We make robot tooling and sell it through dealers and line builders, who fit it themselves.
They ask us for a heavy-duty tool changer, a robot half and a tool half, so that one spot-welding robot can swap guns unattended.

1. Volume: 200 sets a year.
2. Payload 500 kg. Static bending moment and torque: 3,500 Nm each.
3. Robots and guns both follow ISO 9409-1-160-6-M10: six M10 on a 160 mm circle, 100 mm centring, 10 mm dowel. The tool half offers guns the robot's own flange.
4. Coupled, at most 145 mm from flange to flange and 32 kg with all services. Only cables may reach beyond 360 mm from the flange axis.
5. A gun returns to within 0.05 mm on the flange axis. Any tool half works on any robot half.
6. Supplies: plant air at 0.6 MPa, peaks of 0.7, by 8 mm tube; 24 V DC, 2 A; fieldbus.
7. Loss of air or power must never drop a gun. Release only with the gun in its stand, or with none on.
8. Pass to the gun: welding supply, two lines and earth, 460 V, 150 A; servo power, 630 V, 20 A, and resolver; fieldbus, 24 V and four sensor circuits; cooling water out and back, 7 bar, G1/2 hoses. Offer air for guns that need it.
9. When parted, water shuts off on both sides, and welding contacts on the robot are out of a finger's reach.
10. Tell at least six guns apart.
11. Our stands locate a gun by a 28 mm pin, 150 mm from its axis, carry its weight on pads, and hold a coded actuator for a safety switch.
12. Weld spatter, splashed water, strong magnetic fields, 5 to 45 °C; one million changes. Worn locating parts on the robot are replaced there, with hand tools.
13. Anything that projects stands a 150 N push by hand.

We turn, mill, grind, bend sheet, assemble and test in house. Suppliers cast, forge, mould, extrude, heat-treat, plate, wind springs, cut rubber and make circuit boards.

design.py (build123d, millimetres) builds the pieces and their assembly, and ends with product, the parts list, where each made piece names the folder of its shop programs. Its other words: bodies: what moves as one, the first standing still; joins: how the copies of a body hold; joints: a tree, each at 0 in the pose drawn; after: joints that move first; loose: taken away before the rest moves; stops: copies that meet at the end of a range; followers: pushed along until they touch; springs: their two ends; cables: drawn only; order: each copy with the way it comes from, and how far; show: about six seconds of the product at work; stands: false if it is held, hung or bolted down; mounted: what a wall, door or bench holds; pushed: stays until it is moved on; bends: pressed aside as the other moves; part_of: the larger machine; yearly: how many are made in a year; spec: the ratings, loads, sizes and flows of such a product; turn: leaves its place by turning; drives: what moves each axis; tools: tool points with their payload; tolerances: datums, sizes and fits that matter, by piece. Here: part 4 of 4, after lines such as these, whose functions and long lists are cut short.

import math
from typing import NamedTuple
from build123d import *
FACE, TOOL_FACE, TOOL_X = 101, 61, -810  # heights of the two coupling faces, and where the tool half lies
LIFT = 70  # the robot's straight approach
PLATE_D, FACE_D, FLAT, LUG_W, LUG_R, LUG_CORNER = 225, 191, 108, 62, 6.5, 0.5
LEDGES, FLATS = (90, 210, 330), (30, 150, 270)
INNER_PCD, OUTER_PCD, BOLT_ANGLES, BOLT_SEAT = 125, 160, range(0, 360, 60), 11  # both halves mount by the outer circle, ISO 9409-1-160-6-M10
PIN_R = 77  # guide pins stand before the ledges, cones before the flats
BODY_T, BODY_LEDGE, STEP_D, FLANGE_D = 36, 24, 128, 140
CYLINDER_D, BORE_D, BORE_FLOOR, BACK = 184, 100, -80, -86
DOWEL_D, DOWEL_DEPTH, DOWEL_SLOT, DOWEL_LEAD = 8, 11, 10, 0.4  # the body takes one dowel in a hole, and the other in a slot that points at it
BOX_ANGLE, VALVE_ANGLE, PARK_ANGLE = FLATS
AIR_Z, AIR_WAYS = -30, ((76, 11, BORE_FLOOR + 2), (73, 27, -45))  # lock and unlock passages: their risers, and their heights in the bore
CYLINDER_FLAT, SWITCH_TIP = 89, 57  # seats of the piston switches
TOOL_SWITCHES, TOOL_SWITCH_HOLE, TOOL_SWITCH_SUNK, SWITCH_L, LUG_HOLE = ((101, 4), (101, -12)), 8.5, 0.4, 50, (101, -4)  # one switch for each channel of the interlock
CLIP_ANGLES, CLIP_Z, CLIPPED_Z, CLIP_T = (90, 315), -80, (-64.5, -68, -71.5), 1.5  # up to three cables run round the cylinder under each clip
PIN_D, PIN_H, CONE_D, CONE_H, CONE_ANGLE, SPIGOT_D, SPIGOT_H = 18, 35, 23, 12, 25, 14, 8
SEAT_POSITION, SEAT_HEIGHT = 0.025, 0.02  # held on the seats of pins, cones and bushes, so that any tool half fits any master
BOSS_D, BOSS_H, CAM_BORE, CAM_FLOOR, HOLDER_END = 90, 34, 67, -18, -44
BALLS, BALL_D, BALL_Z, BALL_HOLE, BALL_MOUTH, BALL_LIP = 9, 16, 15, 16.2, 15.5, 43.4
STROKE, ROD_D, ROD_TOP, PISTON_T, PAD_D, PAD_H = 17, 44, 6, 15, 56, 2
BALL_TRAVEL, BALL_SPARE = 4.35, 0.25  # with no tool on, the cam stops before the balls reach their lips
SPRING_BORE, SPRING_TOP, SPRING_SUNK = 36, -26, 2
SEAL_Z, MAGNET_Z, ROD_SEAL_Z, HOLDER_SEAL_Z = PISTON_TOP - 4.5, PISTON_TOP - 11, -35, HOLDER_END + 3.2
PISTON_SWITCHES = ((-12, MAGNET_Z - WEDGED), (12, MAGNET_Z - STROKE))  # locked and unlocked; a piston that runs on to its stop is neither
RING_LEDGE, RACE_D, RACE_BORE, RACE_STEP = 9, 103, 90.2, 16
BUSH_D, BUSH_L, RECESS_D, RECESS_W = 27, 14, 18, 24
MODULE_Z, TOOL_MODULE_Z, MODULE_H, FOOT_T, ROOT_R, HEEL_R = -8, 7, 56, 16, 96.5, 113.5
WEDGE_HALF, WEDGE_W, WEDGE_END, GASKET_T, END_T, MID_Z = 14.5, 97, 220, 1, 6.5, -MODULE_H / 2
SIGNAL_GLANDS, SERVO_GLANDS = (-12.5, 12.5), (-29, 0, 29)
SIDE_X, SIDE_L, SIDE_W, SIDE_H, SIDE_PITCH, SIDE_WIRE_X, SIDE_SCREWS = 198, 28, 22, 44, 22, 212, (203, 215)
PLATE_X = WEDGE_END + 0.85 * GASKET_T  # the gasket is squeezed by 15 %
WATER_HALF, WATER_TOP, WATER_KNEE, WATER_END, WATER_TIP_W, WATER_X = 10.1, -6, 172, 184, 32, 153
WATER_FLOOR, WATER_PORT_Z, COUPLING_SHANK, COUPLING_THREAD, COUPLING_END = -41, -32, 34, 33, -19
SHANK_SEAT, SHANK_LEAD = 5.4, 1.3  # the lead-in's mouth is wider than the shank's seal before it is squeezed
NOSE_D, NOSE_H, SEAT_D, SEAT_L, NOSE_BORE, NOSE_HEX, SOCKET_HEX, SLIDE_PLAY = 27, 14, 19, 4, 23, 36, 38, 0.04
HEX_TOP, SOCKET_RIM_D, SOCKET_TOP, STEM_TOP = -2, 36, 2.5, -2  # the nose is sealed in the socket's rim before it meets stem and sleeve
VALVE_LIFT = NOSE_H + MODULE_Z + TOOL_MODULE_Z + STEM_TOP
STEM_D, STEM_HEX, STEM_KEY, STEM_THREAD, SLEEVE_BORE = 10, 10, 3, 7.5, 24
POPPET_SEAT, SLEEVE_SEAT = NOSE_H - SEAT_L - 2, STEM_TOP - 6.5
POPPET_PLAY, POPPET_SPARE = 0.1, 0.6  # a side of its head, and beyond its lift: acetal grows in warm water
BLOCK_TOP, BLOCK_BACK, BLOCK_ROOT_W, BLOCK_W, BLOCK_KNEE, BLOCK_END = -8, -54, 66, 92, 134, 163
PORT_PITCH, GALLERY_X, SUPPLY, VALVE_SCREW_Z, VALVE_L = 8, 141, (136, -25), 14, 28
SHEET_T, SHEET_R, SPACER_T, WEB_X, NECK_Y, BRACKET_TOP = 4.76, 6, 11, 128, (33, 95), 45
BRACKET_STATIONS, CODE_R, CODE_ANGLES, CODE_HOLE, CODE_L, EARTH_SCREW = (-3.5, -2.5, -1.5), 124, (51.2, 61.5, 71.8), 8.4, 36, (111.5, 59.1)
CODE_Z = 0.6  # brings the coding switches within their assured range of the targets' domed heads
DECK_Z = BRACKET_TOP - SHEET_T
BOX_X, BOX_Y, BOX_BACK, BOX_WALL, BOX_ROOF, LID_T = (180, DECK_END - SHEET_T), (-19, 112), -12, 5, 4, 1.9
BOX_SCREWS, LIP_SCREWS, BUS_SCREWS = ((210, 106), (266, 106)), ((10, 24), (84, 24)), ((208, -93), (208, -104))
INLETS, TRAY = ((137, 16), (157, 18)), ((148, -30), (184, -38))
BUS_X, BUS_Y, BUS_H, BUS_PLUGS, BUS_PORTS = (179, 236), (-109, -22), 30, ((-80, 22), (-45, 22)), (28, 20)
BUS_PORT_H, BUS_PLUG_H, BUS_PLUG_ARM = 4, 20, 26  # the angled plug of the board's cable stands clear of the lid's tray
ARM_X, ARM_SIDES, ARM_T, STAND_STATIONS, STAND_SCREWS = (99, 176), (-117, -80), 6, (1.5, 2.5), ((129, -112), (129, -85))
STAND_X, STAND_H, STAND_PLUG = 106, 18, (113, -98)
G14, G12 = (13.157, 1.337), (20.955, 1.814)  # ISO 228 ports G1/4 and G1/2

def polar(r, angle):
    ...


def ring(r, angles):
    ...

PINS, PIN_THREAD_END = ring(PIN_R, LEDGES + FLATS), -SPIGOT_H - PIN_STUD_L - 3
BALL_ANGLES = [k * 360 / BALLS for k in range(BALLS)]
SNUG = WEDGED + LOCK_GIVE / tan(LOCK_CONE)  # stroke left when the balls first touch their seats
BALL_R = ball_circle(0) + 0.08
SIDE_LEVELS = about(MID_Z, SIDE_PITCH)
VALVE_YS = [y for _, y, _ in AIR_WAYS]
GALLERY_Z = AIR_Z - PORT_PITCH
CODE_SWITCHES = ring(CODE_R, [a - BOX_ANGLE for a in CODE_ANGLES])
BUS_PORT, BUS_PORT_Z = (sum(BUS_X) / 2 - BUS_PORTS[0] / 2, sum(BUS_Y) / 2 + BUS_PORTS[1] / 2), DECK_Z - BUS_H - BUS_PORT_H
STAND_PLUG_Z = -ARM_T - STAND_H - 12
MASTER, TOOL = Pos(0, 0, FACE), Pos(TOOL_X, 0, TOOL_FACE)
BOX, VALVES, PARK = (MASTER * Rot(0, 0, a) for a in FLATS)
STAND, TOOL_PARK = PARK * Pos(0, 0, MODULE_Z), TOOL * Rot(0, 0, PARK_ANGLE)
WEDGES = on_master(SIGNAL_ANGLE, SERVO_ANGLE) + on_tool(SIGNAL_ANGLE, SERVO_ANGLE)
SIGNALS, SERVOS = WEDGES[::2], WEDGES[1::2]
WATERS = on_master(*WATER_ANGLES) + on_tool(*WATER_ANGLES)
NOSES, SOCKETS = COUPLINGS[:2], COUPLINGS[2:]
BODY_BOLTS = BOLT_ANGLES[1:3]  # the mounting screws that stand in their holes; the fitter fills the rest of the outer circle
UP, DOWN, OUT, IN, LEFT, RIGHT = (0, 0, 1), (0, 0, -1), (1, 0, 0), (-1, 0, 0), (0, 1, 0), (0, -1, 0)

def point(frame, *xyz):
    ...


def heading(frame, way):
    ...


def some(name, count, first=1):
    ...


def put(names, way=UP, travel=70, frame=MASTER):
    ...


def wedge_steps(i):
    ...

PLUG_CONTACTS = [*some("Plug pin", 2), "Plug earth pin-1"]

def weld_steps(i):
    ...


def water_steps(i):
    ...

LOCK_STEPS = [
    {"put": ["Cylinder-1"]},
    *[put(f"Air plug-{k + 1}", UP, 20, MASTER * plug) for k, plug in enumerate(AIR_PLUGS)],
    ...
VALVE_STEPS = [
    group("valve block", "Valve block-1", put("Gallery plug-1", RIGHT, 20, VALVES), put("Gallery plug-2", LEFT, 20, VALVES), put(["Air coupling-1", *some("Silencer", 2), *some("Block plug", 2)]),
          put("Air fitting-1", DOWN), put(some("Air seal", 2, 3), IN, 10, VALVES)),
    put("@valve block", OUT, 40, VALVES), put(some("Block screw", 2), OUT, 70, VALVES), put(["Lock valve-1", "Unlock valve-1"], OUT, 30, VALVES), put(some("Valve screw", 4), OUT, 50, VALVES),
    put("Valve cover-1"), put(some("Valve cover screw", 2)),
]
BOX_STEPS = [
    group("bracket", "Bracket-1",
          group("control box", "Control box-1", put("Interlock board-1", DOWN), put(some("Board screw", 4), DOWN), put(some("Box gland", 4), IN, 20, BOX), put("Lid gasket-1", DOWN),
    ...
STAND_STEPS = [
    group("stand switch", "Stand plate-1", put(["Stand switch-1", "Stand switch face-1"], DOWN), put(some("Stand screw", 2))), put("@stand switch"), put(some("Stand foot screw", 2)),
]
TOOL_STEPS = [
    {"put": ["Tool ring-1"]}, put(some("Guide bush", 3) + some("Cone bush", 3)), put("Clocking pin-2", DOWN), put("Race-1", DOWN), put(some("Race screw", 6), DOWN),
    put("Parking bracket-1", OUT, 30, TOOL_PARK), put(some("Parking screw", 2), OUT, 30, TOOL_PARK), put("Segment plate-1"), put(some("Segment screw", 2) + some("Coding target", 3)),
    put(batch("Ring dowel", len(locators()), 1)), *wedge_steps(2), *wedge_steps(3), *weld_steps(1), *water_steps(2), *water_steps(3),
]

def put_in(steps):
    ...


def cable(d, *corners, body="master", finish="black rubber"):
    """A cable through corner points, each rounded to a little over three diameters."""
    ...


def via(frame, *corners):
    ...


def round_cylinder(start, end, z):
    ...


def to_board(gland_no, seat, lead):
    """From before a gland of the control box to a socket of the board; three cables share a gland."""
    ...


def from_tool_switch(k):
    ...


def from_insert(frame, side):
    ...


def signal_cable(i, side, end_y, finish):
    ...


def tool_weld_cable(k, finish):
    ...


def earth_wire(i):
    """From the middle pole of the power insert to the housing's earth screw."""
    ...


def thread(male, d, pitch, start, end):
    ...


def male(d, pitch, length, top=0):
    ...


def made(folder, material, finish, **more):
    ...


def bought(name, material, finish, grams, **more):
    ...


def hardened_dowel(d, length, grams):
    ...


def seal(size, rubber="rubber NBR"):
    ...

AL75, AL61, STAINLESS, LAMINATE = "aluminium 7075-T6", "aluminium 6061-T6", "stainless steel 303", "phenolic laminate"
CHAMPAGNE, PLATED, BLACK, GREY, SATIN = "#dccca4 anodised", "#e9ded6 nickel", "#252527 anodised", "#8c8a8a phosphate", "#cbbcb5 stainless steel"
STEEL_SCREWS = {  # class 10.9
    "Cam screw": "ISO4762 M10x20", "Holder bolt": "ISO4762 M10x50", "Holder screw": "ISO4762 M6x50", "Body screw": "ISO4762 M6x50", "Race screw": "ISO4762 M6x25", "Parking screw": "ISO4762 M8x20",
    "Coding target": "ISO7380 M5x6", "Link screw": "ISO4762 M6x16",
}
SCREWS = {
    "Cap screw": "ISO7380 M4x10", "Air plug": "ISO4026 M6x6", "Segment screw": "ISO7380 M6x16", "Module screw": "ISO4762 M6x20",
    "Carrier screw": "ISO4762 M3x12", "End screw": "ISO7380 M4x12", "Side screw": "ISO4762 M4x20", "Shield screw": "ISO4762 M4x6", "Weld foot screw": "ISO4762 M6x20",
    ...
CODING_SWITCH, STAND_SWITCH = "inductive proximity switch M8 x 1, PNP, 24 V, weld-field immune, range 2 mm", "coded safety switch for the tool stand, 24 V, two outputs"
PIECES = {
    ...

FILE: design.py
    "Face seal": made("face_seal", "foam", "black foam"), "Weld face seal": made("weld_face_seal", "foam", "black foam"),
    "Plug shroud": made("plug_shroud", LAMINATE, "#4b4f4f plastic"), "Gland plate": made("gland_plate", LAMINATE, "#232326 plastic"),
    "Water block": made("water_block", AL61, BLACK, threads=[thread(False, COUPLING_THREAD, 1.5, (WATER_X, 0, WATER_TOP - SHANK_SEAT), (WATER_X, 0, COUPLING_END - 3)),
                                                             thread(False, 6, 1, (WATER_X, 0, WATER_FLOOR), (WATER_X, 0, WATER_FLOOR - 9.5))]),
    "Water nose": made("water_nose", STAINLESS, "stainless steel", threads=male(COUPLING_THREAD, 1.5, -COUPLING_END, WATER_TOP - 7.5)),
    "Water socket": made("water_socket", STAINLESS, "stainless steel", threads=male(COUPLING_THREAD, 1.5, -COUPLING_END, WATER_TOP - 7.5)),
    "Poppet": made("poppet", "acetal (POM)", "#2e2e2e plastic"), "Valve sleeve": made("valve_sleeve", "acetal (POM)", "#2e2e2e plastic"),
    "Poppet guide": made("poppet_guide", STAINLESS, "stainless steel", threads=male(6, 1, STEM_THREAD - WATER_FLOOR, WATER_FLOOR - 2)),
    "Valve stem": made("valve_stem", STAINLESS, "stainless steel", threads=male(6, 1, STEM_THREAD - WATER_FLOOR, WATER_FLOOR - 2)),
    "Poppet spring": made("poppet_spring", "stainless steel 304", "stainless steel"), "Sleeve spring": made("sleeve_spring", "stainless steel 304", "stainless steel"),
    "Valve block": made("valve_block", AL61, "#38343a anodised"), "Valve cover": made("valve_cover", "stainless steel 304", "#d6cfd0 stainless steel"),
    "Bracket spacer": made("bracket_spacer", AL61, "#d2d2d6 anodised"), "Bracket": made("bracket", "stainless steel 304", SATIN),
    "Control box": made("control_box", AL61, "#8d8884 anodised"), "Box lid": made("box_lid", "aluminium 5052-H32", "#bcbfbf anodised"), "Cable bar": made("cable_bar", AL61, BLACK),
    "Interlock board": made("interlock_board", "FR4", "green"), "Stand plate": made("stand_plate", AL61, "#cdcdcb anodised"), "Lid gasket": made("lid_gasket", "foam", "black foam"),

    **{name: {"bought": size, "finish": "zinc steel"} for name, size in STEEL_SCREWS.items()},
    **{name: {"bought": size, "material": "stainless steel 304", "finish": "stainless steel"} for name, size in SCREWS.items()},
    "Dowel": hardened_dowel(DOWEL_D, 20, 7.9), "Holder dowel": hardened_dowel(10, 30, 18.5), "Clocking pin": hardened_dowel(5, 16, 2.5),
    "Piston pin": bought("hardened dowel pin 6 m6 x 40, stainless C1, ISO 8734", "stainless steel 420", "stainless steel", 8.8),  # it stands in the cylinder's damp air
    "Shoulder screw": bought("shoulder screw 4 x 6, M3, 12.9", "alloy steel 12.9", "blackened steel", 1.7, threads=male(3, 0.5, 7, -1.5)),
    "Terminal washer": bought("conical spring washer DIN 6796 M8", "spring steel", "zinc steel", 3.1), "Link washer": bought("conical spring washer DIN 6796 M6", "spring steel", "zinc steel", 1.4),
    "Ball": {"bought": f"BALL {BALL_D}"},
    "Robot screw": {"bought": "ISO4762 M10x90", "finish": "zinc steel", "hosted": True},
    "Piston seal": seal("93x4"), "Rod seal": seal("43.5x3"), "Holder seal": seal("96.5x2"), "Air seal": seal("5x1.5"), "Insert seal": seal("22x1.5"),
    "Shank seal": seal("31.3x1.5", "rubber EPDM"), "Seat seal": seal("16.3x1.5", "rubber EPDM"), "Stem seal": seal("15.3x1.5", "rubber EPDM"), "Socket seal": seal("26.4x2.5", "rubber EPDM"),
    "Contact seal": seal("13x1.5", "rubber EPDM"),
    "Piston magnet": bought("rubber-bonded magnet ring for a 100 mm air piston", "rubber", "black rubber", 12),
    "Piston switch": bought("magnetic position switch M8 x 1, PNP, 24 V, window taught to +/- 2 mm", "stainless steel 303", "stainless steel", 14, threads=male(8, 1, SWITCH_L)),
    "Tool switch": bought("inductive proximity switch M8 x 1, 50 long, PNP, normally closed, 24 V, weld-field immune, range 3 mm on all metals (factor 1), flush", "brass", "#2a2622 plastic", 14, threads=male(8, 1, SWITCH_L)),
    "Coding switch": bought(CODING_SWITCH, "brass", "nickel", 10, threads=male(8, 1, CODE_L, -2)), "Coding switch face": bought(CODING_SWITCH, "PBT-GF30", "#e3cf4a plastic", 0.1),
    "Stand switch": bought(STAND_SWITCH, "PBT-GF30", "#3a3a3c plastic", 80, threads=[thread(False, 4, 0.7, (x, y, -ARM_T), (x, y, -ARM_T - 10)) for x, y in STAND_SCREWS]),
    "Stand switch face": bought(STAND_SWITCH, "PBT-GF30", "#d9706e plastic", 2),
    "Bus block": bought("fieldbus I/O block IP67, 24 V 3 W, 8 x M12, one with 12 pins", "zinc", "#6a6561 paint", 330,
                        threads=[*(thread(False, 4, 0.7, (x, y, DECK_Z), (x, y, DECK_Z - 10)) for x, y in BUS_SCREWS), thread(False, 12, 1, (*BUS_PORT, BUS_PORT_Z), (*BUS_PORT, BUS_PORT_Z + 9))]),
    "Bus plug": bought("moulded circular cable plug M12 A, 12 pins, angled, 30 V 1.5 A", "PA6", "black plastic", 14, threads=male(12, 1, 7)),
    "Lock valve": bought("sub-base solenoid valve 3/2, open at rest, spring return, 24 V 2.5 W", "PBT-GF30", "black plastic", 38),
    "Unlock valve": bought("sub-base solenoid valve 3/2, closed at rest, spring return, 24 V 2.5 W", "PBT-GF30", "black plastic", 38),
    "Air coupling": bought("self-sealing air coupling nose DN6, M16 x 1.5, 10 bar", "stainless steel 303", "stainless steel", 48, inside="#2e2e2e plastic", threads=male(16, 1.5, 9)),
    "Air fitting": bought("push-in pneumatic fitting G1/4, 8 mm tube, straight, 10 bar", "brass", "nickel", 23, threads=male(*G14, 7)),
    "Silencer": bought("sintered silencer M5", "sintered bronze", "brass", 2, threads=male(5, 0.8, 4.5)),
    "Gallery plug": bought("taper screw plug DIN906 M8x1, steel, hexagon socket 4", "mild steel S235", "blackened steel", 2.5, threads=male(8, 1, 8)),
    "Socket insert": bought("19-pole contact insert, gold sockets, 60 V 4 A", "PBT-GF30", "#9b958c plastic", 16, inside="gold"),
    "Power socket insert": bought("19-way contact insert with 6 + PE gold sockets 9 mm apart, 630 V 20 A", "PBT-GF30", "#9b958c plastic", 14, inside="gold"),
    "Pin insert": bought("19-pole contact insert, gold pins, 60 V 4 A", "PBT-GF30", "#8a6d3e plastic", 17),
    "Power pin insert": bought("19-way contact insert with 6 + leading PE gold pins 9 mm apart, 630 V 20 A", "PBT-GF30", "#8a6d3e plastic", 15),
    "Earth lug": bought("bare ring terminal 2.5 mm2, M4", "copper", "tin", 1.2),
    "Signal connector": bought("circular connector M12 A, 5 pins, panel, M12 x 1.5 thread, 60 V 4 A", "brass", "nickel", 11, inside="black plastic", threads=male(12, 1.5, 7)),
    "Servo connector": bought("circular power connector M23, 8 pins with leading PE, panel, M20 x 1.5 thread, 630 V 20 A", "brass", "nickel", 55, inside="black plastic", threads=male(20, 1.5, 6)),
    "Resolver connector": bought("circular signal connector M23, 12 pins, panel, M20 x 1.5 thread, 160 V 7 A", "brass", "nickel", 55, inside="black plastic", threads=male(20, 1.5, 6)),
    "Inlet": bought("circular bulkhead connector M12 A, 5 pins, with cap, 60 V 4 A", "brass", "#3a3a3a plastic", 30, threads=male(12, 1, 0, 8.5)),
    "Bus inlet": bought("circular bulkhead connector M12 D, 4 sockets, shielded, with cap, 60 V 4 A", "brass", "#3a3a3a plastic", 30, threads=male(12, 1, 0, 8.5)),
    "Blanking plug": bought("blanking plug M20 x 1.5", "brass", "nickel", 24, threads=male(20, 1.5, 6)),
    "Side plug": bought("flat blanking plug M20 x 1.5 with its seal, hexagon socket 8", "brass", "nickel", 16, threads=male(20, 1.5, 6)),
    "Signal gland": bought("long EMC gland M12 x 1.5 with a shield clamp, cable 3 to 6.5 mm, IP68", "brass", "nickel", 15, threads=male(12, 1.5, 6)),
    "Box gland": bought("brass cable gland M16 x 1.5, three-hole seal, IP68", "brass", "nickel", 26, threads=male(16, 1.5, 6)),
    "Power gland": bought("brass cable gland M20 x 1.5, cable 7 to 13 mm, IP68", "brass", "nickel", 47, threads=male(20, 1.5, 7)),
    "Foot sleeve": bought("flanged compression limiter for M6, 10 x 5.5, flange 14", "stainless steel 303", "stainless steel", 3.4),
    "Ring dowel": bought("hollow dowel for M6, 10 x 5, ground", "stainless steel 420", "stainless steel", 1.7),
    "Cable clip": bought("one-hole clip for three 3 mm cables", "PA6", "black plastic", 0.5),
    "Wire sleeve": bought("flanged rubber cable sleeve 8 x 6 x 20", "rubber NBR", "black rubber", 0.6),
    "Cable lug": bought("tubular cable lug 25 mm2, M8", "copper", "tin", 11),
    "Contact band": bought("louvred contact band for an 8 mm pin, 150 A", "phosphor bronze", "gold", 0.4, flexible=True),
}

# Supply rails and what hangs on them:
#   24 V DC, 2 A, from the robot's cabinet: the A-coded inlet, the board's fuse and reverse diode, then everything below
#     lock and unlock valves, 0.1 A each: the board's two drivers, which need the bus block's request, and the tool in its stand or no tool on
#     stand switch, 15 mA: one output to each driver; its actuator belongs to the stand
#     two tool switches, 15 mA each: one to each driver, and both to the bus block; one valve alone can't release the tool
#     locked, unlocked and three coding switches, 15 mA each: the board's inputs, passed on to the bus block
#     bus block, 0.13 A: one cable to the board; its fieldbus comes from the D-coded inlet
#   a stop takes the 24 V away, so that both valves fall back and the tool stays locked
#   passed through to the tool: fieldbus (green) and 24 V, 4 A (black) and four M12 circuits by the signal module; servo power 630 V, 20 A and
#   resolver by the servo module; weld primary 460 V, 150 A, two lines and earth, by the weld module
#   these are fused in the robot's cabinet, and are switched on only while the locked switch and both tool switches report a tool held;
#   tool switches that disagree stop the robot
#   protective earth: the leading middle pole of the servo power insert, with a wire to each servo housing, and the long middle pins of the weld module
CABLES = [
    cable(3, *via(BOX, (*INLETS[0], BOX_BACK + 6.6)), *to_board(1, 0, [(*INLETS[0], None), (INLETS[0][0], None, None)])),
    cable(3.5, *via(BOX, (*INLETS[1], BOX_BACK + 6.6), (*INLETS[1], BUS_PLUGS[1][1]), (INLETS[1][0], *BUS_PLUGS[1]), (BUS_X[0] - 7, *BUS_PLUGS[1]))),
    cable(4, *via(BOX, (BUS_PORT[0] - BUS_PLUG_ARM, BUS_PORT[1], BUS_PORT_Z - BUS_PLUG_H), (152, BUS_PORT[1], BUS_PORT_Z - BUS_PLUG_H)), *to_board(0, 2, [(146, -30, None), (146, None, None)])),
    *[cable(3, *via(BOX, (SWITCH_TIP + SWITCH_L, y, z)), *to_board(0, k, [(118, y, z), (118, 14 + 4 * k, -30), (121, 14 + 4 * k, None), (143, None, None)])) for k, (y, z) in enumerate(PISTON_SWITCHES)],
    cable(3, *from_tool_switch(0), *round_cylinder(292, 352, CLIPPED_Z[0]), *round_cylinder(372, 396, -45), *to_board(1, 1, [(114, 22, -40), (114, 22, 20), (144, None, None)])),
    cable(3, *from_tool_switch(1), *round_cylinder(284, 354, CLIPPED_Z[1]), *round_cylinder(372, 412, -41), *to_board(3, 2, [(134, 66, -41), (152, None, -41), (152, None, None)])),
    cable(3, *via(STAND, (*STAND_PLUG, STAND_PLUG_Z), (*STAND_PLUG, CLIPPED_Z[2] - MODULE_Z)), *round_cylinder(236, 356, CLIPPED_Z[2]), *round_cylinder(374, 398, -49), *to_board(1, 2, [(117, 26, -44), (117, 26, 24), (146, None, None)])),
    *[cable(3, *via(BOX, (x, y, CODE_Z - CODE_L), (x, y, -50)), *to_board(2, k, [(140 + 4 * k, None, -50), (140 + 4 * k, None, None)])) for k, (x, y) in enumerate(CODE_SWITCHES)],
    *[cable(3, *via(VALVES, (BLOCK_END + VALVE_L / 2, y, AIR_Z - 18), (BLOCK_END + VALVE_L / 2, y, z), (104, y, z)), *round_cylinder(138, 72, z),
            *to_board(3, k, [(141 + 4 * k, None, z), (141 + 4 * k, None, None)])) for k, (y, z) in enumerate(zip(VALVE_YS, CLIPPED_Z))],
    signal_cable(0, 1, 14, "#55b030 plastic"), signal_cable(0, -1, -5, "black rubber"), signal_cable(1, 1, 8, "#55b030 plastic"), signal_cable(1, -1, -4, "black rubber"),
    *[cable(2, *from_insert(WEDGES[0], s), *via(WEDGES[0], (196, s * 26, z), (SIDE_WIRE_X, s * 26, z), (SIDE_WIRE_X, s * (WEDGE_W + SIDE_W) / 2, z), (SIDE_X + 7, s * (WEDGE_W + SIDE_W) / 2, z)))
      for s in (-1, 1) for z in SIDE_LEVELS],
    *[cable(5, *from_insert(SERVOS[0], s), *via(SERVOS[0], (205, s * SERVO_GLANDS[2], MID_Z), (PLATE_X, s * SERVO_GLANDS[2], MID_Z))) for s in (-1, 1)],
    *[cable(5, *from_insert(SERVOS[1], s), *via(SERVOS[1], (203, y, MID_Z), (WEDGE_END - 6, y, MID_Z)), body="tool") for s, y in zip((-1, 1, 1), SERVO_GLANDS)],
    *[cable(11, *via(SERVOS[1], (WEDGE_END - 6, y, MID_Z), (262, y, MID_Z), (312, 0.75 * y + 10, MID_Z)), body="tool") for y in SERVO_GLANDS],
    earth_wire(0), earth_wire(1),
    tool_weld_cable(0, "black rubber"), tool_weld_cable(1, "#a8c428 plastic"), tool_weld_cable(2, "black rubber"),
]


def creep(joint, start, end):
    count = round(2 * abs(end - start))
    return [{"move": {joint: start + k * (end - start) / count}, "seconds": 0.025, "steady": True} for k in range(1, count + 1)]


def held_seats(d, depth, bore_d, *more):
    """The six seats of a plate, measured from its coupling face, its bore and the first of them."""
    seats = [{"at": [x, y, -depth / 2], "d": d, "size": "H7", "position": SEAT_POSITION} for x, y in PINS]
    return {"general": "ISO 2768-mK", "datums": [[*polar(FACE_D / 2, BOX_ANGLE), 0], [0, bore_d / 2, -depth / 2], seats[0]["at"]], "features": [*seats, *more]}


SLEEVES = some("Valve sleeve", 2)
product = {
    "name": "Heavy-duty robot tool changer, master and tool half",
    "yearly": 200,
    "part_of": "spot-welding robot",
    "stands": False,
    "mounted": ["Cylinder-1"],
    "pieces": PIECES,
    "bodies": {
        "master": ["Cylinder-1"],
        "piston": ["Piston-1", "Piston seal-1", "Piston magnet-1", "Cam-1", "Cam screw-1", "Cap-1", *some("Cap screw", 6), "Piston pin-1", "Clocking pin-1"],
        **{f"ball {k}": [f"Ball-{k}"] for k in range(1, BALLS + 1)},
        **{f"poppet {k}": [f"Poppet-{k}", f"Seat seal-{k}"] for k in (1, 2)},
        "tool": [name for name in put_in(TOOL_STEPS) if name not in SLEEVES],
        **{f"sleeve {k}": [f"Valve sleeve-{k}"] for k in (1, 2)},
    },
    "joins": [
        *[[bush, "Tool ring-1", "press"] for bush in some("Guide bush", 3) + some("Cone bush", 3)],
        *[[pin, "Cylinder-1", "press"] for pin in some("Dowel", 2) + ["Holder dowel-1"]],
        ["Piston pin-1", "Piston-1", "press"], ["Clocking pin-1", "Piston-1", "press"], ["Clocking pin-2", "Tool ring-1", "press"],
        *[[pin, "Plug shroud-1", "press"] for pin in PLUG_CONTACTS],
        # The face seals are self-adhesive.
        ["Face seal-1", "Tool signal housing-1", "glue"], ["Face seal-2", "Servo housing-2", "glue"], ["Weld face seal-1", "Tool weld cover-1", "glue"],
    ],
    "joints": [
        {"name": "lock", "type": "slide", "on": "master", "moves": "piston", "at": point(MASTER, 0, 0, SEAL_Z), "axis": UP, "range": [-STROKE, 0]},
        *[{"name": f"ball {k + 1}", "type": "slide", "on": "master", "moves": f"ball {k + 1}", "at": point(MASTER, *polar(BALL_R, a), BALL_Z), "axis": [*polar(1, a), 0], "range": [-BALL_TRAVEL, BALL_SPARE]}
          for k, a in enumerate(BALL_ANGLES)],
        {"name": "dock", "type": "turn-slide", "on": "master", "moves": "tool", "at": [TOOL_X / 2, 0, (FACE + TOOL_FACE) / 2], "axis": UP, "about": LEFT,
         "range": {"slide": [0, LIFT], "turn": [0, 180]}, "after": {"dock.slide": LIFT}, "loose": True},
        *[{"name": f"poppet {k + 1}", "type": "slide", "on": "master", "moves": f"poppet {k + 1}", "at": point(frame, 0, 0, 0), "axis": UP, "range": [-VALVE_LIFT - POPPET_SPARE, 0]} for k, frame in enumerate(NOSES)],
        *[{"name": f"sleeve {k + 1}", "type": "slide", "on": "tool", "moves": f"sleeve {k + 1}", "at": point(frame, 0, 0, -10), "axis": UP, "range": [-VALVE_LIFT - 0.2, 0]} for k, frame in enumerate(SOCKETS)],
    ],
    "stops": [{"joint": "lock", "at": 0, "between": ["Piston-1", "Ball holder-1"]}, {"joint": "lock", "at": -STROKE, "between": ["Piston-1", "Cylinder-1"]}],
    "followers": [
        *[{"joint": f"ball {k}", "between": [f"Ball-{k}", "Cam-1", "Race-1"], "pushed": True} for k in range(1, BALLS + 1)],
        *[{"joint": f"poppet {k}", "between": [f"Poppet-{k}", f"Valve stem-{k}"], "toward": 1} for k in (1, 2)],
        *[{"joint": f"sleeve {k}", "between": [f"Valve sleeve-{k}", f"Water nose-{k}"], "toward": 1} for k in (1, 2)],
    ],
    "bends": [[f"Contact band-{k + 1}", pin] for k, pin in enumerate(("Weld pin-2", "Earth pin-1", "Weld pin-1"))],
    "springs": [
        {"copy": "Lock spring-1", "from": ["master", point(MASTER, 0, 0, BORE_FLOOR - SPRING_SUNK)], "to": ["piston", point(MASTER, 0, 0, SPRING_TOP)]},
        *[{"copy": f"Poppet spring-{k + 1}", "from": ["master", point(frame, 0, 0, WATER_FLOOR)], "to": [f"poppet {k + 1}", point(frame, 0, 0, POPPET_SEAT)]} for k, frame in enumerate(NOSES)],
        *[{"copy": f"Sleeve spring-{k + 1}", "from": ["tool", point(frame, 0, 0, WATER_FLOOR)], "to": [f"sleeve {k + 1}", point(frame, 0, 0, SLEEVE_SEAT)]} for k, frame in enumerate(SOCKETS)],
    ],
    # A bore of 100 gives 4.7 kN at 0.6 MPa and 5.5 kN at 0.7 MPa. The 7 degree cone and the 45 degree seats turn 4.7 kN into a clamp force of 38 kN before friction,
    # and about 25 kN with it. Unlocking has only the ring round the rod, less the spring: 3.2 kN at 0.6 MPa. One rating stands for both ways
    "drives": [{"joint": "lock", "by": ["Cylinder-1", "Piston-1"], "rated": 4700, "peak": 5490, "speed": 30}],
    "tools": [{"on": "Ball holder-1", "at": point(MASTER, 0, 0, 0), "payload_kg": 500}],
    "cables": CABLES,
    "order": [*LOCK_STEPS, *VALVE_STEPS, *wedge_steps(0), *wedge_steps(1), *weld_steps(0), *water_steps(0), *water_steps(1), *STAND_STEPS, *BOX_STEPS, put(some("Robot screw", len(BODY_BOLTS)), UP, 110),
              {"group": "tool half", "steps": TOOL_STEPS}, put("@tool half", UP, 100)],
    "show": [
        {"move": {"dock.slide": LIFT, "lock": -STROKE}, "seconds": 0.5}, {"move": {"dock.turn": 180}, "seconds": 1.1},
        {"move": {"dock.slide": 23}, "seconds": 0.4}, *creep("dock.slide", 23, 13), {"move": {"dock.slide": 0}, "seconds": 0.3},
        *creep("lock", -STROKE, -9), {"move": {"lock": -SNUG}, "seconds": 0.9}, {"move": {"lock": -STROKE}, "seconds": 0.6},
        *creep("dock.slide", 0, 7), {"move": {"dock.slide": LIFT}, "seconds": 0.4}, {"move": {"dock.turn": 0}, "seconds": 0.9},
        {"move": {"dock.slide": 0}, "seconds": 0.3}, *creep("lock", -STROKE, -9), {"move": {"lock": 0}, "seconds": 0.3},
    ],
    "tolerances": {
        "Master body": held_seats(SPIGOT_D, SPIGOT_H, STEP_D),
        "Tool ring": held_seats(BUSH_D, BUSH_L, RACE_D, *[{"at": [x, y, -BUSH_L], "place": SEAT_HEIGHT} for x, y in ring(PIN_R, FLATS)]),
    },
    "spec": {
        "grams": 27000,
        "volts": 24,
        "mates": [["Cylinder-1", f"PCD {OUTER_PCD}"], ["Tool ring-1", f"PCD {OUTER_PCD}"], ["Water block-1", "G1/2"], ["Valve block-1", "G1/4"]],
        "loads": [
            {"in": "Cylinder-1", "bar": 7}, {"in": "Water block-1", "bar": 7}, {"on": "Ball holder-1", "newtons": 38000, "way": UP, "at": point(MASTER, 0, 0, BOSS_H)},
            {"on": "Centring cone-1", "newtons": 15000, "way": heading(BOX, LEFT), "at": point(BOX, PIN_R, 0, 3)},  # a third of the rated torque of 3500 N m
            {"on": "Bracket-1", "newtons": 150, "way": DOWN, "at": point(BOX, BOX_SCREWS[1][0], sum(NECK_Y) / 2, BRACKET_TOP)},  # a hand
        ],
        "flows": [
            {"of": "air", "bar": 7, "in": point(VALVES, *SUPPLY, BLOCK_BACK - 12), "out": point(VALVES, BLOCK_END - 1, VALVE_YS[0], GALLERY_Z), "bore": 2.5},
            {"of": "air", "bar": 7, "in": point(VALVES, BLOCK_END - 1, VALVE_YS[0], AIR_Z), "out": point(MASTER, BORE_D / 3, 0, BORE_FLOOR + 5), "bore": 2.5},
            {"of": "air", "bar": 7, "in": point(VALVES, BLOCK_END - 1, VALVE_YS[1], AIR_Z), "out": point(MASTER, BORE_D / 2.5, 0, HOLDER_END - 6), "open": {"lock": -STROKE}, "bore": 2.5},
            *[{"of": "water", "bar": 7, "in": point(block, WATER_END - 3, 0, WATER_PORT_Z), "out": point(frame, 0, 0, height), "open": {valve: -VALVE_LIFT}, "shut": {valve: 0}, "bore": 8}
              for block, frame, height, valve in zip(WATERS, NOSES + SOCKETS, [NOSE_H + 2] * 2 + [SOCKET_TOP + 2] * 2, ("poppet 1", "poppet 2", "sleeve 1", "sleeve 2"))],
        ],
    },
}
